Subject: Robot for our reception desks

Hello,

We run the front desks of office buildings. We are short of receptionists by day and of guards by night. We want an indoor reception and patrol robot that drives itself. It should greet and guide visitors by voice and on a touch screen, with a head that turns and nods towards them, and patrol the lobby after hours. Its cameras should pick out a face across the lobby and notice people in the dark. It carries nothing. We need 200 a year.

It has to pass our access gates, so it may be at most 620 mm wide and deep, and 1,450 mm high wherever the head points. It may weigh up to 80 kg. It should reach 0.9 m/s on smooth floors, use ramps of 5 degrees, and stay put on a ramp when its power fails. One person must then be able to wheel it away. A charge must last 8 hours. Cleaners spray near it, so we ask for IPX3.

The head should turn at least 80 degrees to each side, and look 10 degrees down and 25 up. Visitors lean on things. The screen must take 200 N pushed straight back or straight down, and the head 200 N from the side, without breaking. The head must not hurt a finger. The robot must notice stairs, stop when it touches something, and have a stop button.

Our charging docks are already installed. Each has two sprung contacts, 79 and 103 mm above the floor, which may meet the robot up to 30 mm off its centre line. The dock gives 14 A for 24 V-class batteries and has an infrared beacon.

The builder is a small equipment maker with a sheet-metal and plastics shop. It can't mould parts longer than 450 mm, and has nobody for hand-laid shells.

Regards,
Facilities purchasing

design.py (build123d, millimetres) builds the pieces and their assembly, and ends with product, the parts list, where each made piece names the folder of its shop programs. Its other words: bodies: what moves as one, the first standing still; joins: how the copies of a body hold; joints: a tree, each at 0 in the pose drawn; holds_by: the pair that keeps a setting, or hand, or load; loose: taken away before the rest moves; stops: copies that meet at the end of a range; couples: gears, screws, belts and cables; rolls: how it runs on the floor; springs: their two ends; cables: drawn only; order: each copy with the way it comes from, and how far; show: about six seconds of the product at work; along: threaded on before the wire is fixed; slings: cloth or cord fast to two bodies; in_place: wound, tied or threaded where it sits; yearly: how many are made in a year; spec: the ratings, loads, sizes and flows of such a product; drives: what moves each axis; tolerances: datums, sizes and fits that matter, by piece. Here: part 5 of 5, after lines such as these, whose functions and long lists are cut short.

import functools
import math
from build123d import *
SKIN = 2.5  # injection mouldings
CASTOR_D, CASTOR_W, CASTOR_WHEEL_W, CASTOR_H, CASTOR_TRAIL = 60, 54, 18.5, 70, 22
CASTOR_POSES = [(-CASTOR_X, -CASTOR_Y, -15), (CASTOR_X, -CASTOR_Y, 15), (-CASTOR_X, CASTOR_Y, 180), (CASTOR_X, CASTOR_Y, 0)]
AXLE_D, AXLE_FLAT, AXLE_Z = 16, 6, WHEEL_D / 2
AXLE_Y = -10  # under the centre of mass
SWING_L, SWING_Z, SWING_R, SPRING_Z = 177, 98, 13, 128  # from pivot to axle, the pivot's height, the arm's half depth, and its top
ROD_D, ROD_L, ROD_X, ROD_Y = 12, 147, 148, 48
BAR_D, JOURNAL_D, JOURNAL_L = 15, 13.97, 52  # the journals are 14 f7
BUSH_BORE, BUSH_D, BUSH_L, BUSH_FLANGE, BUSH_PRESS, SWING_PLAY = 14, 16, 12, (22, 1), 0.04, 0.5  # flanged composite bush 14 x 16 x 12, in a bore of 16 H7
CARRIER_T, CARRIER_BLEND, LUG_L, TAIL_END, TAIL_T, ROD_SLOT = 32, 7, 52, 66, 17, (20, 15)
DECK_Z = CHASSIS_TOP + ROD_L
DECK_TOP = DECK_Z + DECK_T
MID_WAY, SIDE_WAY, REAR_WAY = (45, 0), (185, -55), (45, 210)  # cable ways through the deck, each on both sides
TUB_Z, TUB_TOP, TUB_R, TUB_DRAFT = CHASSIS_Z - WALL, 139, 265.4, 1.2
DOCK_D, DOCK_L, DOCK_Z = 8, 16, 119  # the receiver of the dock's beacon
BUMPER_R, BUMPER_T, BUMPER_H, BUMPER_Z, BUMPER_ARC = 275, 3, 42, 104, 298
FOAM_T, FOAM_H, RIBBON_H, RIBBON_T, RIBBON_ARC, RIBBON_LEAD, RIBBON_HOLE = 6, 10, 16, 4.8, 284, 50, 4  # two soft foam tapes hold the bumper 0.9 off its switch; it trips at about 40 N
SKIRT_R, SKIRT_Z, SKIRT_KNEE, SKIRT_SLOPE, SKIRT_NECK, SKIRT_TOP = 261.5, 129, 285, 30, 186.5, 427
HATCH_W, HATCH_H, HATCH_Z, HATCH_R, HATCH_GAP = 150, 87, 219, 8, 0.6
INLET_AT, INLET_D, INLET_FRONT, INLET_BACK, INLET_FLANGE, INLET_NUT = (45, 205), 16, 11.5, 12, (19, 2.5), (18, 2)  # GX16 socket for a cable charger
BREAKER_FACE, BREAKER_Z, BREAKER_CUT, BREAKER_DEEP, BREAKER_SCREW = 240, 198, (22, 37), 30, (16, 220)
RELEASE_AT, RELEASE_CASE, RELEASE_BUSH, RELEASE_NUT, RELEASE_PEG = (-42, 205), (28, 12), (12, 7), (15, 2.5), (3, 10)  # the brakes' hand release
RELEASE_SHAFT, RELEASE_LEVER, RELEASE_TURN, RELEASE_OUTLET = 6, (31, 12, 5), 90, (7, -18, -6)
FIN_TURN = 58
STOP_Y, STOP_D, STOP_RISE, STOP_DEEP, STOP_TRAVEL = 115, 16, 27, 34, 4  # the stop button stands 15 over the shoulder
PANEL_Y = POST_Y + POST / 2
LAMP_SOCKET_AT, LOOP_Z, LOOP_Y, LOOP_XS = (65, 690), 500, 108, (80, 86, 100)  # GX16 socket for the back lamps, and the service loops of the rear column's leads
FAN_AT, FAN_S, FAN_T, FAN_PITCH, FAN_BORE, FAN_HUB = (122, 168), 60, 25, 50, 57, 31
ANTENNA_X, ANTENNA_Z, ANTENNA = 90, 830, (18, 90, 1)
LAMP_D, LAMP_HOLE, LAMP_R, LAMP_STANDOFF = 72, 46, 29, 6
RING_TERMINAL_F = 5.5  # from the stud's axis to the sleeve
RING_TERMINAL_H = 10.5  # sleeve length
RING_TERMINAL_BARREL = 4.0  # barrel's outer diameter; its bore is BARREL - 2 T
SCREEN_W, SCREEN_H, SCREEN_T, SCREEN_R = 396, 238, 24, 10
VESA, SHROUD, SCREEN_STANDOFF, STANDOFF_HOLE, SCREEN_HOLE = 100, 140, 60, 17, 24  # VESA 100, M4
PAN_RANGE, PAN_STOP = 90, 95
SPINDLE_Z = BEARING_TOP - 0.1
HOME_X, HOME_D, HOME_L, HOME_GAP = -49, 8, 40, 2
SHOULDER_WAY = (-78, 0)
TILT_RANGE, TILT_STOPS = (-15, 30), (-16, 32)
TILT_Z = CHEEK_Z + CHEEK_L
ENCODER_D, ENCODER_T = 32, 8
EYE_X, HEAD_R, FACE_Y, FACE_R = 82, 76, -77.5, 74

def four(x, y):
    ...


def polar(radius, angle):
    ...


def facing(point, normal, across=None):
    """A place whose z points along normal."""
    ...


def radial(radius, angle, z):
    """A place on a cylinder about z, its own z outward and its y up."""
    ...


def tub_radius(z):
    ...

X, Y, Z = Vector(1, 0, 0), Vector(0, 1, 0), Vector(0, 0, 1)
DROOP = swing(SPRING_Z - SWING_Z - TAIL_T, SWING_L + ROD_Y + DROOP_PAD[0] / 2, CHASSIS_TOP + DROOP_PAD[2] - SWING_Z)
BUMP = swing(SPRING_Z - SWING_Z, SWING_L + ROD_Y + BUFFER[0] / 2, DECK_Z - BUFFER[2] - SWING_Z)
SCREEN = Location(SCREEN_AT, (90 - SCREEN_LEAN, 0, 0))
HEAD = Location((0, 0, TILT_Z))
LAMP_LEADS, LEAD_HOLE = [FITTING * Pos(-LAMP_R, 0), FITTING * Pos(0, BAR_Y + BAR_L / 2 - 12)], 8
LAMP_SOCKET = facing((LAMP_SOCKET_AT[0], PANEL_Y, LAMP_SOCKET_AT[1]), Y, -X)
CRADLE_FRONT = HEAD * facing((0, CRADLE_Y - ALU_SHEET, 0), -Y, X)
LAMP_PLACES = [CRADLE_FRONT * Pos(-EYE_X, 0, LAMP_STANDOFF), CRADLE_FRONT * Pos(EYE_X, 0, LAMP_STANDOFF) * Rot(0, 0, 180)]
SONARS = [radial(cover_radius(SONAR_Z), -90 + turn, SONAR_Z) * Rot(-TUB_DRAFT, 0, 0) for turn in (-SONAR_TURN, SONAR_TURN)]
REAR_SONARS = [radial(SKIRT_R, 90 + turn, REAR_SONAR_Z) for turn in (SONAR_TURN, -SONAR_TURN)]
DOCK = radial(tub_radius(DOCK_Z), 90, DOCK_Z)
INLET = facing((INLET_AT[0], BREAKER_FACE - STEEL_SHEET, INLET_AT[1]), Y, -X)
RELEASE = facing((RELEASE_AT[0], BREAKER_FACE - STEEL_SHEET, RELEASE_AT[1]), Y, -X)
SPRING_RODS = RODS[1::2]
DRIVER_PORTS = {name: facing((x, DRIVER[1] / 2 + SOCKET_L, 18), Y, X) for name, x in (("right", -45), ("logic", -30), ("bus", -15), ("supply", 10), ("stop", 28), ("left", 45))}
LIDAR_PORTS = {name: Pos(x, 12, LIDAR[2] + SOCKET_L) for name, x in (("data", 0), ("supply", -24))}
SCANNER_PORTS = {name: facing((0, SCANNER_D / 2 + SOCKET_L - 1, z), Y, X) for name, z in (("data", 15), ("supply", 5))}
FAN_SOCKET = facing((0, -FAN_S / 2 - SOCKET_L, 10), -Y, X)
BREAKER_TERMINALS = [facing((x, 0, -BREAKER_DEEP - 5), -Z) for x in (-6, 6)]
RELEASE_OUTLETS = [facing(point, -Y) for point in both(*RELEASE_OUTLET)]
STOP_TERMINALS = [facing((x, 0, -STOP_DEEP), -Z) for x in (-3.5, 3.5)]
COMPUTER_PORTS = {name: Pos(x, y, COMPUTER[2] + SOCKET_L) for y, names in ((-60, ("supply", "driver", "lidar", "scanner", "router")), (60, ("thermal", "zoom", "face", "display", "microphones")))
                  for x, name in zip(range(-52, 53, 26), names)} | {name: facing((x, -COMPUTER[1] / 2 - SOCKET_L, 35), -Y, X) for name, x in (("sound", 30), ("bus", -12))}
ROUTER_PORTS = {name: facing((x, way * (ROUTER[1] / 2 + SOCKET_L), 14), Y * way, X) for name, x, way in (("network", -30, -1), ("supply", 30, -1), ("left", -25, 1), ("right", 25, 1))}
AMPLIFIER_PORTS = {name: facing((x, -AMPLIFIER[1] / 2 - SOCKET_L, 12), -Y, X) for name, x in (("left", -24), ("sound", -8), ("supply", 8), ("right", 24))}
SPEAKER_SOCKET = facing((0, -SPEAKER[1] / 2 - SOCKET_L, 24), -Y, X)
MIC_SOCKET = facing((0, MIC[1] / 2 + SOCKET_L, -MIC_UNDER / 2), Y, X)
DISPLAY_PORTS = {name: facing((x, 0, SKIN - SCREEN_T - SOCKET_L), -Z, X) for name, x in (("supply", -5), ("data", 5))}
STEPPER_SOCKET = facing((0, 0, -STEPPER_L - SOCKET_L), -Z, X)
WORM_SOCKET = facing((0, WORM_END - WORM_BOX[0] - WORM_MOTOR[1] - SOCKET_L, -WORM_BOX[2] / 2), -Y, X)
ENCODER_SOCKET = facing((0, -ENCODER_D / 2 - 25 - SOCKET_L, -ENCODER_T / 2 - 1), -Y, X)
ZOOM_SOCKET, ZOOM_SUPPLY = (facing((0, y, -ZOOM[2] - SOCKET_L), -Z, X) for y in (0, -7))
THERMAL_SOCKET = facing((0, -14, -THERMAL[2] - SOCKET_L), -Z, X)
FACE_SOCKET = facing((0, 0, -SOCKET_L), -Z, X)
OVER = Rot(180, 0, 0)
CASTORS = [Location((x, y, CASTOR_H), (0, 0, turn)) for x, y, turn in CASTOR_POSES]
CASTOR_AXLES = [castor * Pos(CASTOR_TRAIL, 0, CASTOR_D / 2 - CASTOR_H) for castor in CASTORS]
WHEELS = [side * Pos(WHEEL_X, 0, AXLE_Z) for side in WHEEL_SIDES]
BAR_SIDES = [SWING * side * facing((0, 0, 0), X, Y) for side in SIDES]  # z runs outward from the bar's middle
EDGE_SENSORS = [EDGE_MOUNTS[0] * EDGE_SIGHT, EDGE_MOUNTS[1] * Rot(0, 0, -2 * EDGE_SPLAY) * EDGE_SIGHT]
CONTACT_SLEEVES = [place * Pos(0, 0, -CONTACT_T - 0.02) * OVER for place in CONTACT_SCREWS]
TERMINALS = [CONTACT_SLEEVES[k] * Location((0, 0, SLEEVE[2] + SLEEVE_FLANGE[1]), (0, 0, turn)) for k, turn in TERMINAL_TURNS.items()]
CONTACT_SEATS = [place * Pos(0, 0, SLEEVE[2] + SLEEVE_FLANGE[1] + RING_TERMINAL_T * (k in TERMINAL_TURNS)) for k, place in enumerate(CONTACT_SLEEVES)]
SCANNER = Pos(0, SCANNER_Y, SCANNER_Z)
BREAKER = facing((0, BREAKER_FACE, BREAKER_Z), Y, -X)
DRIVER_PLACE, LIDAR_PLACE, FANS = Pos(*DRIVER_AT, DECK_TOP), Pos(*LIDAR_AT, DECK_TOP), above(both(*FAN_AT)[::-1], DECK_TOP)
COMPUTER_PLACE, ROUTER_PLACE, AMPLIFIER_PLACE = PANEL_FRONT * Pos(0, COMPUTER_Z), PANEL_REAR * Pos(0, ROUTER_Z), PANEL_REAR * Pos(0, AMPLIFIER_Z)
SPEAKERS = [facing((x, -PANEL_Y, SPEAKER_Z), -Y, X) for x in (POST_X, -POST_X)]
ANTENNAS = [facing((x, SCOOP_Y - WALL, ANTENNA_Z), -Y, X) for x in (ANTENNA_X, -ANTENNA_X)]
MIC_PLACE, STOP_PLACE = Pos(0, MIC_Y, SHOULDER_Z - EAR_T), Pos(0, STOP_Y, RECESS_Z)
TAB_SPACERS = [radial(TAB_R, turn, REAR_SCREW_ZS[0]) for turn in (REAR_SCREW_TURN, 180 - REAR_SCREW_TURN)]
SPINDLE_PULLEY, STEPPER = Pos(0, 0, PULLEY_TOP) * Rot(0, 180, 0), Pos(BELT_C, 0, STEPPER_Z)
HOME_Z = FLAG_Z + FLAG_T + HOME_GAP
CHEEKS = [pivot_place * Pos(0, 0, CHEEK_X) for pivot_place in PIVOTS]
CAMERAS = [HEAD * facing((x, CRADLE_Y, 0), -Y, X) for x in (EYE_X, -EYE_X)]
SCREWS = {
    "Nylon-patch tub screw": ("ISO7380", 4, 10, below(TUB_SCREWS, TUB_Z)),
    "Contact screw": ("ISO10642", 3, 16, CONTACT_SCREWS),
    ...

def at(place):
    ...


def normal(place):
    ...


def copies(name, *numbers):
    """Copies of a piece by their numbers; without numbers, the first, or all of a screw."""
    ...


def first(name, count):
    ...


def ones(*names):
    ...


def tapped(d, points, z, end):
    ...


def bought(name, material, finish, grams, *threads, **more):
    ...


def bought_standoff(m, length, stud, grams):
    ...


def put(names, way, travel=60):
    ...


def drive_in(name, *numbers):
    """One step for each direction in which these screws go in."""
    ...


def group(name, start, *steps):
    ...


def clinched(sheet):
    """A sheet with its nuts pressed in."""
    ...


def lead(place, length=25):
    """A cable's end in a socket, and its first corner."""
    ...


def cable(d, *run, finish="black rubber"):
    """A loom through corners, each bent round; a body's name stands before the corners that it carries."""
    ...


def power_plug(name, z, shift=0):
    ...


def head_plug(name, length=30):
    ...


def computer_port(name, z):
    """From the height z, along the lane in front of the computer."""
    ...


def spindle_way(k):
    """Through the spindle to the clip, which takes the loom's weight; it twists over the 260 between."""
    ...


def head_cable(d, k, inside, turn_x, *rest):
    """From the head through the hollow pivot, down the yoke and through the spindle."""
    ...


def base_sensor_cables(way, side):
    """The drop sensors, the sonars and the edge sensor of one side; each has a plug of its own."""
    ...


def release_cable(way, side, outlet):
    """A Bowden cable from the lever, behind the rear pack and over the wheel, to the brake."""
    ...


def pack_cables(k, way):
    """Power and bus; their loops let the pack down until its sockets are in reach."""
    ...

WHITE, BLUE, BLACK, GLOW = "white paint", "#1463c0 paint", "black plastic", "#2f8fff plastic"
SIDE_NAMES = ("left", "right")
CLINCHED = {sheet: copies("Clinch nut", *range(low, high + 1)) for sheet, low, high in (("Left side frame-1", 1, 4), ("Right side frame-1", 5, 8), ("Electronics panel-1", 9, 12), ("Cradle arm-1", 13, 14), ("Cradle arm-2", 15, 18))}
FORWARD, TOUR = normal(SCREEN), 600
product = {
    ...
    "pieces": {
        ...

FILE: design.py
        "Boss insert": {"bought": "INSERT M4x6"},
        "Germanium window": bought("germanium window 40 x 2, hard-coated", "germanium", "#14306e glass", 13),
        "Glass window": bought("coated glass window 40 x 2", "glass", "#14306e glass", 6),
        "Antenna": bought("adhesive flexible antenna 18 x 90, 4G/5G and Wi-Fi", "FR4", BLACK, 4),
        "Bar lamp": bought("adhesive LED strip 8 x 125, blue, 12 V 0.7 W", "FR4", "white plastic", 3),
        "Touch display": bought("open-frame touch display 16 inch, 1920 x 1080, 12 V 15 W, with camera, VESA 100", "glass", "#0b1f6b glass", 2200, *tapped(4, four(VESA / 2, VESA / 2), SKIN - SCREEN_T, SKIN - SCREEN_T + 8)),
        "Loom standoff": bought_standoff(4, SCREEN_STANDOFF, 8, 21),
        "Loom clip": bought("nylon P-clip 10 mm, 10 wide, M4, black", "PA6", BLACK, 0.85),
        "Loom clip nut": {"bought": "ISO4032 M4"},
        **{name: {"bought": f"{kind} {'' if kind == 'TAPPING' else 'M'}{m}x{length}"} for name, (kind, m, length, _) in SCREWS.items()},
    },
    "bodies": {
        "frame": ones("Chassis plate"),
        **{f"{side} carrier": [f"{name}-{k}" for name in ("Wheel carrier", "Carrier bush", "Hub motor stator", "Axle clamp")] + copies("Swing bush", k + 2) + copies("Thread-lock clamp screw", 2 * k - 1, 2 * k)
           for k, side in enumerate(SIDE_NAMES, 1)},
        **{f"{side} wheel": copies("Hub motor rotor", k) + copies("Tyre", k) for k, side in enumerate(SIDE_NAMES, 1)},
        **{f"castor {k}": copies("Castor hood", k) for k in (1, 2, 3, 4)},
        **{f"castor {k} wheels": copies("Castor wheels", k) for k in (1, 2, 3, 4)},
        "neck": ones("Pan spindle", "Inner spacer", "Pulley spacer", "Spindle pulley", "Thread-lock spindle pulley set screw", "Stop flag", "Thread-lock spindle nut", "Neck", "Collar", "Visor", "Tilt motor", "Tilt encoder", "Nylon-patch cheek screw", "Nylon-patch neck screw", "Thread-lock yoke screw")
        + ones("Drive cheek", "Yoke cheek", "Thread-lock tie screw", "Bellows") + first("Yoke tie", 4) + first("Pan bearing inner ring", 2) + first("Tilt bearing outer ring", 2),
        "pan rotor": ones("Pan motor shaft", "Motor pulley", "Thread-lock motor pulley set screw"),
        "head": ones("Tilt motor shaft", "Encoder ring", "Drive pivot", "Hollow pivot", "Cradle plate", "Zoom camera", "Thermal camera", "Face camera", "Head front", "Head back", "Germanium window", "Glass window", "Face plate",
                     "Thread-lock cradle screw", "Thread-lock pivot screw", "Thread-lock pivot set screw", "Camera screw", "Face camera screw", "Lamp screw", "Head front screw", "Head back screw")
        + ones("Clutch plate", "Thread-lock clutch screw", "Thread-lock encoder set screw") + first("Clutch spring", 3) + first("Peg sleeve", 4)
        + [copy for name in ("Clutch lining", "Tilt bearing inner ring", "Cradle arm", "Tilt stop pin", "Lamp board", "Eye lens", "Lens hood", "Eye ring") for copy in first(name, 2)] + first("Lamp standoff", 4) + first("Head insert", 4) + copies("Clinch nut", *range(13, 19)),
        **{f"{side} fan": copies("Fan rotor", k) for k, side in enumerate(SIDE_NAMES, 1)},
        "stop button": ones("Stop button head"),
        "release lever": ones("Brake release lever"),
        "hatch": ones("Hatch") + first("Hatch magnet", 4),
    },
    "joins": [
        *([f"{a}-1", f"{b}-1", "glue"] for a, b in (
            ("Bumper switch", "Base tub"), ("Sensor window", "Front skirt"), ("Left fin", "Rear skirt"), ("Right fin", "Rear skirt"), ("Shield", "Front column"),
            ("Back fitting", "Rear column"), ("Bar lamp", "Rear column"), ("Back disc lens", "Back fitting"), ("Back bar lens", "Back fitting"), ("Collar", "Neck"), ("Visor", "Collar"),
            ("Germanium window", "Lens hood"), ("Dock receiver", "Base tub"), ("Bellows", "Collar"), ("Bellows", "Head front"), ("Clutch lining", "Cradle arm"))),
        *([copy, f"{b}-1", "press"] for b in ("Face plate", "Head front") for copy in first("Peg sleeve", 4)),  # the face is prised off for the screws of the head's back
        ["Waist ring-1", "Rear skirt-1", "glue"], ["Waist ring-2", "Front skirt-1", "glue"], ["Glass window-1", "Lens hood-2", "glue"], ["Lamp board-3", "Rear column-1", "glue"], ["Clutch lining-2", "Clutch plate-1", "glue"],
        *([f"{a}-{k}", f"{b}-{k}", "glue"] for a, b in (("Sonar sensor", "Sonar horn"), ("Battery pad", "Battery pack"), ("Lens hood", "Eye lens")) for k in (1, 2)),
        *([copy, f"{b}-1", "glue"] for a, b in (("Bumper foam", "Base tub"), ("Bumper foam", "Bumper"), ("Sonar horn", "Base cover"), ("Stop button pad", "Shoulder plate"), ("Eye ring", "Face plate"), ("Eye lens", "Face plate"), ("Antenna", "Rear column"), ("Tab spacer", "Rear column"), ("Skirt lug", "Rear skirt"))
          for copy in first(a, 2)),
        *([copy, "Front skirt-1", "glue"] for copy in copies("Skirt lug", 3, 4)),
        *([copy, "Rear skirt-1", "glue"] for copy in copies("Sonar sensor", 3, 4)),
        *([copy, "Hatch-1", "glue"] for copy in first("Hatch magnet", 4)),
        *([copy, "Front column-1", "glue"] for copy in first("Shell boss", 4)),
        *([copy, "Microphone array-1", "glue"] for copy in first("Microphone seal", 4)),
        *([f"Boss insert-{k}", f"Shell boss-{k}", "press"] for k in (1, 2, 3, 4)),  # these and the next are melted in
        *([copy, "Head back-1", "press"] for copy in first("Head insert", 4)),
        *([copy, sheet, "press"] for sheet, nuts in CLINCHED.items() for copy in nuts),
        *([f"{name}-{k}", f"Guide rod-{2 * k}", "press"] for name in ("Droop pad", "Bump buffer") for k in (1, 2)),
        *([f"{a}-{k}", f"{b}-{k}", "press"] for a, b in (("Swing bush", "Pivot block"), ("Carrier bush", "Wheel carrier")) for k in (1, 2)),
        *([f"Swing bush-{k + 2}", f"Wheel carrier-{k}", "press"] for k in (1, 2)),
        *([copy, "Chassis plate-1", "press"] for copy in first("Block dowel", 2)),
        *([copy, "Swing bar-1", "snap"] for copy in first("Swing circlip", 2)),
        ["Tilt bearing outer ring-1", "Drive cheek-1", "press"], ["Tilt bearing outer ring-2", "Yoke cheek-1", "press"],
        ["Main switch-1", "Breaker bracket-1", "snap"],
    ],
    "joints": [
        # Each wheel drops by itself where the floor falls away under it, or the castors stand on a step
        *({"name": f"{side} springing", "type": "hinge", "on": "frame", "moves": f"{side} carrier", "at": at(place * Pos(0, 0, ROD_X)), "axis": [1, 0, 0], "range": [round(DROOP, 2), round(BUMP, 2)]}
          for side, place in zip(SIDE_NAMES, BAR_SIDES)),
        *({"name": f"{side} wheel", "type": "hinge", "on": f"{side} carrier", "moves": f"{side} wheel", "at": at(place), "axis": [1, 0, 0]} for side, place in zip(SIDE_NAMES, WHEELS)),
        *({"name": f"castor {k} swivel", "type": "hinge", "on": "frame", "moves": f"castor {k}", "at": at(place), "axis": [0, 0, 1]} for k, place in enumerate(CASTORS, 1)),
        *({"name": f"castor {k} roll", "type": "hinge", "on": f"castor {k}", "moves": f"castor {k} wheels", "at": at(place), "axis": list(Plane(place).y_dir)} for k, place in enumerate(CASTOR_AXLES, 1)),
        {"name": "pan", "type": "hinge", "on": "frame", "moves": "neck", "at": [0, 0, SPINDLE_Z], "axis": [0, 0, 1], "range": [-PAN_RANGE, PAN_RANGE]},
        {"name": "pan rotor", "type": "hinge", "on": "frame", "moves": "pan rotor", "at": at(STEPPER), "axis": [0, 0, 1]},
        {"name": "tilt", "type": "hinge", "on": "neck", "moves": "head", "at": at(HEAD), "axis": [-1, 0, 0], "range": list(TILT_RANGE)},
        *({"name": f"{side} fan", "type": "hinge", "on": "frame", "moves": f"{side} fan", "at": at(place), "axis": [0, 0, 1]} for side, place in zip(SIDE_NAMES, FANS)),
        {"name": "hatch", "type": "slide", "on": "frame", "moves": "hatch", "at": [0, SKIRT_R, HATCH_Z], "axis": [0, 1, 0], "range": [0, 120], "loose": True, "holds_by": ["Hatch magnet-1", "Breaker bracket-1"]},
        {"name": "brake release", "type": "hinge", "on": "frame", "moves": "release lever", "at": at(RELEASE), "axis": [0, -1, 0], "range": [0, RELEASE_TURN], "holds_by": ["Brake release lever-1", "Brake release-1"]},
        {"name": "stop button", "type": "slide", "on": "frame", "moves": "stop button", "at": at(STOP_PLACE), "axis": [0, 0, -1], "range": [0, STOP_TRAVEL], "holds_by": ["Stop button head-1", "Stop button-1"]},
    ],
    "stops": [{"joint": f"{side} springing", "at": round(angle, 2), "between": [f"Wheel carrier-{k}", f"{name}-{k}"]} for k, side in enumerate(SIDE_NAMES, 1) for angle, name in ((DROOP, "Droop pad"), (BUMP, "Bump buffer"))],

    "springs": [{"copy": f"Wheel spring-{k}", "from": ["frame", [x, y, DECK_Z]], "to": [f"{side} carrier", [x, y, SPRING_Z]]} for k, (side, (x, y)) in enumerate(zip(SIDE_NAMES, SPRING_RODS), 1)],
    "slings": [["Bellows-1", "neck", "head"]],
    "couples": [{"follows": "pan rotor", "drive": "pan", "between": ["Motor pulley-1", "Spindle pulley-1"], "belt": "Pan belt-1"}],
    "drives": [
        *({"joint": f"{side} wheel", "by": [f"Hub motor stator-{k}", f"Hub motor rotor-{k}"], "rated": 8, "peak": 15, "speed": 695, "brake": True} for k, side in enumerate(SIDE_NAMES, 1)),
        {"joint": "pan", "by": ["Pan motor-1", "Pan motor shaft-1"], "rated": 1.1, "peak": 2, "speed": 60},
        {"joint": "tilt", "by": ["Tilt motor-1", "Tilt motor shaft-1"], "rated": 3, "peak": 3.5, "speed": 30},
    ],
    "rolls": {"along": [0, -1, 0], "wheels": [["left wheel", "Tyre-1"], ["right wheel", "Tyre-2"]]},
    # Rails
    #   PACK  25.6 V: both packs, joined on the power board. The charging strips (14 A, 20 A fuse) and the charging socket (5 A, 7.5 A fuse) feed it through diodes of their own:
    #         both are dead off the charger, and a robot that is flat or switched off charges.
    #   VBAT  25.6 V, 30 A breaker: PACK through the main switch, which turns everything off, on the charger too.
    #   VDRV  25.6 V, 30 A: VBAT through two stop relays in series, whose coils lie in series with the stop button. The first closes on a precharge resistor (2.9 A at most), the second bridges it 0.2 s later;
    #         the controller watches the rail for a welded contact. It feeds the wheel driver's bridges and the brakes (0.3 A each), and through a 5 A fuse the pan and tilt motors.
    #   VAUX  25.6 V, 7.5 A fuse, 5 A: the step-downs, the relays' coils, the amplifier, the computer (35 W), which feeds the USB cameras and the microphones,
    #         and the logic of wheel driver, head board and pan stepper, so that a stop costs no position, bus or lamp.
    #   12 V  3 A, three step-downs: display, router, fans and base sensors (2.2 A), and lidar, scanner and zoom camera (1.2 A) on the power board; the lamps on the head board.
    #   5 V   0.5 A, a regulator on each board: controller, RS-485 and the tilt encoder.
    # Drivers and inputs
    #   Hub motors (18 A peak each), their encoders and their brakes: wheel driver, on CAN to the computer. The stop button's second contact goes to one stop input, the bumper's loop to the other:
    #   it brakes at 1.5 m/s2 into its resistor, so that the relays open without load, and then lets the springs close the brakes, which hold 97 N; a slope of 5 degrees asks 60.
    #   The lever behind the hatch opens both brakes by Bowden cables, without power, and its switch holds the drives off: the robot then rolls at about 20 N.
    #   Pan stepper (2 A, its own driver), home switch, tilt motor, tilt encoder, eye and back lamps: head board. The tilt motor lifts with 0.64 A; it lowers through a resistor
    #   that passes 0.18 A at stall, so that the head closes on the collar with less than 40 N, its own weight counted.
    #   Stop button, release switch, drop and edge sensors, sonars, dock receiver and fans: power board. The transistors of both relays and of the driver's stop input are fed
    #   through both strips of the bumper switch, so a hit or a broken wire drops them; the controller can open that loop, and nothing bridges it.
    #   RS-485, biased on the power board: computer, both boards, pan stepper, and the packs, which report their charge.
    # The rear column's leads are tied to the shell, and have loops that let it stand on the floor; they unplug at the lamp socket and the router, on the panel's back.
    # The looms are tied to the posts every 150; the ties and the cables' plugs are not drawn
    "cables": [
        *pack_cables(0, 1), *pack_cables(1, -1),
        *(cable(4.5, *lead(BREAKER * terminal, far), (x, BREAKER_FACE - BREAKER_DEEP - 5 - far, BREAKER_Z), (x, REAR_WAY[1] - 5, BREAKER_Z), (x, REAR_WAY[1] - 5, z), *power_plug("breaker", z, shift), finish="red rubber")
          for terminal, far, x, z, shift in zip(BREAKER_TERMINALS, (36, 30), (-REAR_WAY[0] - 2, 4 - REAR_WAY[0]), (328, 322), (5, -5))),
        *(cable(3.5, *lead(terminal * facing((RING_TERMINAL_F + RING_TERMINAL_H, 0, RING_TERMINAL_BARREL / 2), X), 18), (x, y, 165), (x, y, z), *power_plug("charge", z, shift), finish=finish)
          for terminal, x, y, z, shift, finish in zip(TERMINALS, (40, 38), (REAR_WAY[1] + 4, REAR_WAY[1] - 1), (296, 291), (2, -2), ("red rubber", "black rubber"))),
        cable(4, *lead(INLET * Pos(0, 0, -INLET_BACK) * OVER, 22), (INLET_AT[0], REAR_WAY[1] - 6, 286), *power_plug("inlet", 286), finish="red rubber"),
        *map(release_cable, (1, -1), SIDE_NAMES, RELEASE_OUTLETS),
        cable(2.5, *lead(RELEASE * Pos(0, 0, -RELEASE_CASE[1]) * OVER, 14), (RELEASE_AT[0], REAR_WAY[1] + 2, 303), *power_plug("release", 303), finish="yellow rubber"),
        cable(7, *lead(DRIVER_PLACE * DRIVER_PORTS["supply"], 45), (10, -40, 302), *power_plug("drive", 302), finish="red rubber"),
        cable(3.5, *lead(DRIVER_PLACE * DRIVER_PORTS["logic"], 45), (-30, -40, 308), *power_plug("driver logic", 308), finish="yellow rubber"),
        *(cable(7, f"{side} carrier", (way * (ROD_X - CARRIER_T / 2), AXLE_Y, AXLE_Z), (way * 100, AXLE_Y, AXLE_Z), "frame", (way * 85, -3, 140), (way * 50, 4, 185), (way * 50, 4, DECK_TOP + 18), lead(DRIVER_PLACE * DRIVER_PORTS[side])[0])
          for way, side in zip((1, -1), SIDE_NAMES)),
        cable(4, *lead(DRIVER_PLACE * DRIVER_PORTS["bus"], 30), *computer_port("driver", 400), finish="grey rubber"),
        *(cable(2.5, *lead(fan * FAN_SOCKET, 14), (fan.position.X, FAN_AT[1] - 48, 278), *power_plug(f"{side} fan", 278)) for fan, side in zip(FANS, SIDE_NAMES)),
        *base_sensor_cables(1, "left"), *base_sensor_cables(-1, "right"),
        cable(3, *lead(radial(tub_radius(BUMPER_Z + RIBBON_H / 2), RIBBON_LEAD, BUMPER_Z) * OVER, 30), (100, 190, 150), (45, REAR_WAY[1] + 8, 185), (45, REAR_WAY[1] + 8, 312), *power_plug("bumper", 312)),
        cable(2.5, *lead(DOCK * Pos(0, 0, -DOCK_L) * OVER, 30), (-41, REAR_WAY[1] + 6, 170), (-41, REAR_WAY[1] + 6, 294), *power_plug("dock", 294)),
        cable(4, *lead(STOP_PLACE * STOP_TERMINALS[0], 50), (-18, STOP_Y, 860), (-18, STOP_Y, 345), *power_plug("stop", 325), finish="yellow rubber"),
        cable(4, *lead(STOP_PLACE * STOP_TERMINALS[1], 50), (16, STOP_Y, 860), (16, STOP_Y, 368), (16, -50, 368), *lead(DRIVER_PLACE * DRIVER_PORTS["stop"], 26)[::-1], finish="yellow rubber"),
        cable(5, *power_plug("computer", 345)[::-1], *computer_port("supply", 395), finish="red rubber"),
        cable(3, *power_plug("computer bus", 330)[::-1], *lead(COMPUTER_PLACE * COMPUTER_PORTS["bus"], 60)[::-1], finish="grey rubber"),
        cable(5, *power_plug("head", 355)[::-1], (-66, -5, 405), (-66, -5, 625), *head_plug("supply", 40), finish="red rubber"),
        cable(4, *power_plug("display", 335)[::-1], (-73, -20, 380), (-73, -20, 760), *lead(SCREEN * DISPLAY_PORTS["supply"], 110)[::-1], finish="red rubber"),
        cable(3, *power_plug("router", 470)[::-1], *lead(ROUTER_PLACE * ROUTER_PORTS["supply"], 16)[::-1], finish="red rubber"),
        cable(3, *power_plug("amplifier", 350)[::-1], *lead(AMPLIFIER_PLACE * AMPLIFIER_PORTS["supply"])[::-1], finish="red rubber"),
        cable(4, *lead(LIDAR_PLACE * LIDAR_PORTS["data"]), (0, -70, 335), *computer_port("lidar", 400), finish="blue rubber"),
        cable(3, *lead(LIDAR_PLACE * LIDAR_PORTS["supply"]), (-24, -20, 295), *power_plug("lidar", 295), finish="red rubber"),
        cable(4, *lead(SCANNER * SCANNER_PORTS["data"], 28), (138, -167, 176), (179, -95, 186), (SIDE_WAY[0] - 5, SIDE_WAY[1] + 3, 197), (SIDE_WAY[0] - 5, SIDE_WAY[1] + 3, 275), (130, -12, 305), *computer_port("scanner", 335), finish="blue rubber"),
        cable(3, *lead(SCANNER * SCANNER_PORTS["supply"], 28), (-138, -167, 176), (-179, -95, 186), (5 - SIDE_WAY[0], SIDE_WAY[1] + 3, 197), (5 - SIDE_WAY[0], SIDE_WAY[1] + 3, 275), (-130, -12, 283), *power_plug("scanner", 283), finish="red rubber"),
        cable(4, *computer_port("router", 402)[::-1], (60, 87, 402), (60, 87, 480), *lead(ROUTER_PLACE * ROUTER_PORTS["network"], 16)[::-1], finish="blue rubber"),
        cable(3, *lead(COMPUTER_PLACE * COMPUTER_PORTS["sound"], 43), *lead(AMPLIFIER_PLACE * AMPLIFIER_PORTS["sound"], 23)[::-1], finish="grey rubber"),
        *(cable(3, *lead(AMPLIFIER_PLACE * AMPLIFIER_PORTS[side], 42), (way * 72, 0, 389), (way * 72, 0, 660), (way * 66, -94, 720), *lead(speaker * SPEAKER_SOCKET, 50)[::-1]) for way, side, speaker in zip((1, -1), SIDE_NAMES, SPEAKERS)),
        *(cable(1.5, *lead(ROUTER_PLACE * ROUTER_PORTS[side], 40), *((way * LOOP_XS[2], y, z) for y, z in ((88, 662), (88, LOOP_Z), (LOOP_Y, LOOP_Z), (LOOP_Y, 760))), *lead(antenna * Pos(0, -30, ANTENNA[2]), 16)[::-1])
          for way, side, antenna in zip((1, -1), SIDE_NAMES, ANTENNAS)),
        cable(5, *lead(SCREEN * DISPLAY_PORTS["data"], 110), *computer_port("display", 780), finish="grey rubber"),
        cable(3.5, *lead(MIC_PLACE * MIC_SOCKET, 20), (40, -62, 973), (40, -62, 800), *computer_port("microphones", 700), finish="grey rubber"),
        cable(4, *lead(STEPPER * STEPPER_SOCKET, 38), (9, 20, 765), *head_plug("pan")),
        cable(3, *lead(Pos(HOME_X, 0, HOME_Z + HOME_L), 12), (*SHOULDER_WAY, HOME_Z + HOME_L + 12), (*SHOULDER_WAY, 860), (-60, 45, 795), (29, 35, 770), *head_plug("home")),
        *(cable(2, *lead(lamp * OVER), (x, LOOP_Y, 730), (x, LOOP_Y, LOOP_Z), (LAMP_SOCKET_AT[0] - u, LOOP_Y, LOOP_Z), *lead(LAMP_SOCKET * Pos(u, 0, INLET_FRONT), LOOP_Y - PANEL_Y - INLET_FRONT)[::-1])
          for lamp, x, u in zip(LAMP_LEADS, LOOP_XS[1::-1], (2, -2))),
        *(cable(2, *lead(LAMP_SOCKET * Pos(u, 0, -INLET_BACK) * OVER, far + 8), *head_plug(name, far)) for name, u, far in (("disc", 2, 36), ("bar", -2, 42))),
        cable(3, "neck", *lead(CHEEKS[0] * WORM_SOCKET, 35), *spindle_way(7), *head_plug("tilt")),
        cable(3, "neck", *lead(CHEEKS[1] * ENCODER_SOCKET, 55), *spindle_way(3), *head_plug("encoder"), finish="grey rubber"),
        head_cable(3, 0, [*lead(CAMERAS[0] * ZOOM_SOCKET, 19), (-75, 56, TILT_Z)], -75, *computer_port("zoom", 720)),
        head_cable(3, 2, [*lead(CRADLE_FRONT * FACE_SOCKET, 18), (-10, -34, TILT_Z + 42), (-70, -15, TILT_Z + 42)], -70, *computer_port("face", 720)),
        head_cable(3, 4, lead(CAMERAS[1] * THERMAL_SOCKET, 22), -66, *computer_port("thermal", 720)),
        head_cable(2, 1, [*lead(LAMP_PLACES[1] * Pos(-LAMP_R, 0) * OVER, 118), (60, 61, TILT_Z + 6), (-81, 61, TILT_Z + 6)], -81, *head_plug("left eye", 48)),
        head_cable(2, 3, lead(LAMP_PLACES[0] * Pos(-LAMP_R, 0) * OVER, 66), -66, *head_plug("right eye", 53)),
        head_cable(2, 5, [*lead(CAMERAS[0] * ZOOM_SUPPLY, 19), (-78, 56, TILT_Z - 7)], -78, (-60, -12, 690), (-60, -12, 380), *power_plug("zoom", 330)),
    ],
    "order": [
        {"put": ones("Chassis plate")}, put(first("Block dowel", 2), Z, 12),
        group("tub", ones("Base tub"), {"put": ones("Bumper switch"), "in_place": "wound"}, {"put": first("Bumper foam", 2), "in_place": "wound"}, put("Bumper-1", -Z), put([*first("Charging strip", 2), "Dock receiver-1"], Y, 20), *drive_in("Contact screw"),
              *(put(f"Contact {name}-{k}", normal(place), 16) for name in ("seal", "sleeve") for k, place in enumerate(CONTACT_SLEEVES, 1)),
              *(put([f"Ring terminal-{k}", f"Terminal sleeve-{k}"], normal(place), 10) for k, place in enumerate(TERMINALS, 1)),
              *(put(f"Contact {name}-{k}", normal(place), 10) for name in ("washer", "nut") for k, place in enumerate(CONTACT_SEATS, 1))),
        put("@tub", -Z, 80), *drive_in("Nylon-patch tub screw"),
        put(first("Drop sensor", 4), Z, 15), put(first("Drop sensor nut", 4), Z, 30),
        put(first("Guide rod", 4) + first("Deck spacer", 2), Z), *drive_in("Thread-lock chassis screw"), put(first("Droop pad", 2), Z, 160), put(first("Jack pad", 4), -Z, 15),
        *(step for k, way in ((1, X), (2, -X)) for step in (
            group(f"block {k}", copies("Pivot block", k), put(f"Swing bush-{k}", way, 15)),
            group(f"wheel {k}", copies("Wheel carrier", k), put(f"Carrier bush-{k}", -way, 20), put(f"Swing bush-{k + 2}", way, 15),
                  put([f"{name}-{k}" for name in ("Hub motor stator", "Hub motor rotor", "Tyre")], way, 40), put(f"Axle clamp-{k}", -Z), *drive_in("Thread-lock clamp screw", 2 * k - 1, 2 * k)))),
        group("axle", ones("Swing bar"), *(put(f"@{name} {k}", way, 75) for name in ("block", "wheel") for k, way in ((1, X), (2, -X))),
              *(put(f"Swing {name}-{k}", way, 10) for name in ("shim", "circlip") for k, way in ((1, X), (2, -X)))),
        put("@axle", Z, 240), *drive_in("Thread-lock block screw"), put(first("Bump buffer", 2), Z, 90), put(first("Wheel spring", 2), Z, 110),
        group("scanner", ones("Scanner stand"), put("Laser scanner-1", Z), *drive_in("Scanner screw")), put("@scanner", Z, 80), *drive_in("Stand screw"),
        group("cover", ones("Base cover"), *(put(f"{name}-{k}", normal(place) * way, 20) for name, way in (("Sonar horn", 1), ("Sonar sensor", -1)) for k, place in enumerate(SONARS, 1))),
        group("deck", ones("Deck"), put(first("Deck grommet", 6), Z, 15), put(first("Post", 4), Z), *drive_in("Thread-lock post foot screw"), put("@cover", -Z), *drive_in("Cover screw"),
              put("Breaker bracket-1", -Z), *drive_in("Breaker bracket screw"), put("Main switch-1", Y, 40), put("Charging socket-1", -Y, 15), put("Charging socket nut-1", Y, 15),
              put("Brake release-1", -Y, 15), put("Brake release nut-1", Y, 15), put("Brake release lever-1", Y, 25)),
        put("@deck", Z, 120), *drive_in("Thread-lock deck screw"),
        put(ones("Wheel driver", "Lidar"), Z), *drive_in("Thread-lock driver screw"), *drive_in("Lidar screw"), *(put([f"Fan frame-{k}", f"Fan rotor-{k}"], Z) for k in (1, 2)), *drive_in("Fan screw"),
        *(step for k, (side, place) in enumerate(zip(("Left", "Right"), EDGE_SENSORS), 1) for step in (
            group(f"edge {k}", ones(f"{side} edge mount"), put(f"Edge sensor-{k}", -normal(place), 30), put(f"Drop sensor nut-{2 * k + 3}", -normal(place), 10), put(f"Drop sensor nut-{2 * k + 4}", normal(place), 20)),
            put(f"@edge {k}", Z))), *drive_in("Edge mount screw"),
        put(first("Board standoff", 10), Z, 10), put("Power board-1", Z), *drive_in("Board screw", *range(1, 11)),
        *(put(copies("Slot nut", *numbers), Z, 560) for numbers in ((1, 3, 5, 7, 9, 11, 13, 15), (2, 4, 6, 8, 10, 12, 17, 19), (18, 20), (14, 16))),
        *map(clinched, CLINCHED), *({"put": [f"@{side} side frame-1"], "path": [[10 * way, 0, 0], [0, 0, 20], [50 * way, 0, 0]]} for side, way in (("Left", 1), ("Right", -1))), *drive_in("Frame screw", *range(1, 9)),
        group("panel", ["@Electronics panel-1"], put("Computer-1", -Y), *drive_in("Computer screw"), put(ones("Router", "Amplifier"), Y), *drive_in("Router screw"), put("Lamp socket-1", -Y, 15), put("Lamp socket nut-1", Y, 15),
              put(copies("Board standoff", 11, 12, 13, 14), -Y, 10), put("Head board-1", -Y), *drive_in("Board screw", 11, 12, 13, 14)),
        put("@panel", Y, 70), *drive_in("Frame screw", 9, 10, 11, 12),
        group("front skirt", ones("Front skirt"), put(copies("Skirt lug", 3, 4), Y), put("Sensor window-1", -Y), put("Waist ring-2", Z, 20)), put("@front skirt", -Y, 270),
        group("rear skirt", ones("Rear skirt"), put(copies("Skirt lug", 1, 2), -Y), put("Left fin-1", Vector(*polar(1, 90 - FIN_TURN)), 30), put("Right fin-1", Vector(*polar(1, 90 + FIN_TURN)), 30),
              *(put(f"Sonar sensor-{k}", -normal(place), 10) for k, place in enumerate(REAR_SONARS, 3)), put("Waist ring-1", Z, 20)),
        {"put": ["@rear skirt"], "path": [[0, 0, TUB_TOP - SKIRT_Z + 1], [0, 270, 0]]}, *drive_in("Skirt screw"),
        group("shoulder", ones("Shoulder plate"), put(["Shoulder grommet-1", *first("Stop button pad", 2)], Z, 15), put("Pan housing-1", Z), *drive_in("Thread-lock housing screw"),
              put(["Pan bearing outer ring-1", "Pan bearing inner ring-1"], Z), put(ones("Bearing spacer", "Inner spacer"), Z), put(["Pan bearing outer ring-2", "Pan bearing inner ring-2"], Z),
              put(first("Pan stop pin", 2) + first("Motor standoff", 4), -Z, 12), put("Home switch-1", -Z, 15), put("Home switch nut-1", -Z, 30), put("Microphone array-1", -Z), *drive_in("Microphone screw"), put(first("Microphone seal", 4), Z, 10)),
        put("@shoulder", Z), *drive_in("Thread-lock post head screw"), put("Bearing retainer-1", Z),
        group("bracket", ones("Screen bracket"), put("Loom standoff-1", Y), *drive_in("Screen screw", 5), put("Loom clip-1", Y, 10), put("Loom clip nut-1", Y, 15)),
        put("@bracket", -Y, 90), *drive_in("Frame screw", 13, 14, 15, 16), put(first("Speaker", 2), -Y), *drive_in("Speaker screw"),
        group("cap", ones("Shoulder cap"), put(ones("Stop button", "Stop button head"), Z), put("Stop button nut-1", -Z, 35)), put("@cap", Z, 80), *drive_in("Nylon-patch cap screw"),
        *(group(f"cheek {k}", ones(name), put([f"Tilt bearing {ring} ring-{k}" for ring in ("outer", "inner")], X * way, 10), put(unit, X * -way, 20), *drive_in("Thread-lock yoke screw", *numbers))
          for k, name, way, unit, numbers in ((1, "Drive cheek", 1, ones("Tilt motor", "Tilt motor shaft"), (1, 2, 3, 4)), (2, "Yoke cheek", -1, ones("Tilt encoder"), (5, 6)))),
        group("yoke", ["@cheek 1"], put(first("Yoke tie", 4), -X, 20), *drive_in("Thread-lock tie screw", 1, 2, 3, 4), put("@cheek 2", -X, 20), *drive_in("Thread-lock tie screw", 5, 6, 7, 8)),
        group("clutch", ["@Cradle arm-1"], *(put(copy, X, 25) for copy in ("Clutch lining-1", "Drive pivot-1", "Clutch lining-2", "Clutch plate-1")),
              put(first("Clutch spring", 3), -X, 10), *drive_in("Thread-lock clutch screw")),  # the screws are set on a torque gauge
        group("cradle", ones("Cradle plate"), put("@Cradle arm-2", Y), *drive_in("Thread-lock cradle screw", 1, 3), put(first("Tilt stop pin", 2), X, 8), put("Face camera-1", -Y), *drive_in("Face camera screw")),
        group("head back", ones("Head back"), put(first("Head insert", 4), -Y, 10)),
        *(group(f"eye {k}", copies("Eye lens", k), put(f"Lens hood-{k}", Y, 15), put(window, -Y, 10)) for k, window in ((1, "Germanium window-1"), (2, "Glass window-1"))),
        group("face", ones("Face plate"), put(first("Eye ring", 2), -Y, 10), put("@eye 1", Y, 20), put("@eye 2", Y, 20), put(first("Peg sleeve", 4), Y, 15)),
        group("head", ones("Pan spindle"), put("Neck-1", -Z, 200), *drive_in("Nylon-patch neck screw"), put("Collar-1", Z), put("@yoke", Z, 130), *drive_in("Nylon-patch cheek screw"),
              put("@cradle", Z, 80), put("Hollow pivot-1", -X, 40), *drive_in("Thread-lock pivot screw"), put("@clutch", X, 25), *drive_in("Thread-lock cradle screw", 2, 4), *drive_in("Thread-lock pivot set screw"),
              {"put": ones("Encoder ring"), "path": [[ENCODER_T + 3, 0, 0], [0, 0, 60]]}, *drive_in("Thread-lock encoder set screw"),
              put(ones("Zoom camera", "Thermal camera"), Y, 120), *drive_in("Camera screw"), put(first("Lamp standoff", 4), -Y, 6), put(first("Lamp board", 2), -Y, 20), *drive_in("Lamp screw"),
              put("Visor-1", Y, 30), put("Bellows-1", -Y, 60), put("Head front-1", -Y, 90), *drive_in("Head front screw"), put("@head back", Y, 80), *drive_in("Head back screw"), put("@face", -Y, 25)),
        put("@head", Z, 100), put("Pulley spacer-1", -Z, 45), put("Spindle pulley-1", -Z, 40), put("Stop flag-1", -Z, 20), put("Thread-lock spindle nut-1", -Z, 15), *drive_in("Thread-lock spindle pulley set screw"),
        group("pan motor", ones("Motor plate"), put(ones("Pan motor", "Pan motor shaft"), -Z, 30), *drive_in("Thread-lock stepper screw"), put("Motor pulley-1", Z, 25), *drive_in("Thread-lock motor pulley set screw")),
        {"put": ["@pan motor"], "path": [[0, 0, -28], [90, 0, 0]]}, {"put": ones("Pan belt"), "in_place": "wound"}, *drive_in("Thread-lock motor plate screw"),  # the belt is endless, and looped on before the loom is plugged in
        *(group(f"boss {k}", copies("Shell boss", k), put(f"Boss insert-{k}", Y, 10)) for k in (1, 2, 3, 4)),
        group("front column", ones("Front column"), *(put(f"@boss {k}", Y) for k in (1, 2, 3, 4)), put("Shield-1", -Y)), put("@front column", -Y, 190), *drive_in("Front column screw"),
        group("screen", ones("Screen bezel"), put("Touch display-1", -FORWARD, 30), put("Screen back-1", -FORWARD, 30), *drive_in("Bezel screw"), put(first("Screen standoff", 4), -FORWARD, 70)),
        put("@screen", FORWARD, 80), *drive_in("Screen screw", 1, 2, 3, 4),
        group("rear column", ones("Rear column"), put(first("Antenna", 2), -Y), put(ones("Back fitting", "Bar lamp") + copies("Lamp board", 3), Y),
              put(ones("Back disc lens", "Back bar lens"), Y), *(put(f"Tab spacer-{k}", -normal(place), 20) for k, place in enumerate(TAB_SPACERS, 1))),
        put("@rear column", Y, 190), *drive_in("Lower rear column screw"), *drive_in("Upper rear column screw"),
        *(step for k in (1, 2) for step in (group(f"pack {k}", copies("Battery tray", k), put(f"Battery pack-{k}", Z), put(f"Battery pad-{k}", Z, 10)), put(f"@pack {k}", -Z, 170))), *drive_in("Nylon-patch tray screw"),
        *(put([f"Castor {part}-{k}" for part in ("stem", "hood", "wheels")], -Z, 20) for k in (1, 2, 3, 4)),  # with thread lock; to change a pack, they are swung away from it
        group("hatch", ones("Hatch"), put(first("Hatch magnet", 4), -Y, 10)), put("@hatch", Y, 30),
    ],
    "show": [
        {"light": True, "seconds": 0.5},
        {"move": {f"castor {k} swivel": (270 - turn) % 360 - 180 for k, (_, _, turn) in enumerate(CASTOR_POSES, 1)}, "seconds": 0.5},
        {"move": {"roll": TOUR, **{f"castor {k} roll": -round(math.degrees(2 * TOUR / CASTOR_D)) for k in (1, 2, 3, 4)}}, "seconds": 1.5},
        {"move": {"pan": -75, "tilt": 25}, "seconds": 1.3},
        {"move": {"pan": 75, "tilt": -12}, "seconds": 2.2},
        {"move": {"pan": 0, "tilt": 10}, "seconds": 1.2},
    ],
    "tolerances": {"Pivot block": {"features": [{"at": [-BUSH_L / 2, 0, 0], "size": "H7"}]},
                   "Wheel carrier": {"features": [{"at": [0, -SWING_L, SWING_Z - AXLE_Z], "size": "H7"}]},
                   "Swing bar": {"features": [{"at": [JOURNAL_D / 2, 0, way * (ROD_X - CARRIER_T / 2)], "size": [-0.004, 0.014], "ra": 0.4} for way in (-1, 1)]}},  # 14 f7
    "spec": {"size": [550, 550, 1300], "grams": 70000, "volts": 25.6, "watts": 110, "ip": 3, "run_hours": 8,
             "loads": [{"on": "Touch display-1", "newtons": 200, "way": at(-FORWARD), "at": at(SCREEN)}, {"on": "Touch display-1", "newtons": 200, "way": [0, 0, -1], "at": at(SCREEN)},
                       {"on": "Head front-1", "newtons": 200, "way": [1, 0, 0], "at": [-EYE_X - HEAD_R, -30, TILT_Z]}]},  # a visitor leans on the screen, or shoves the head
}
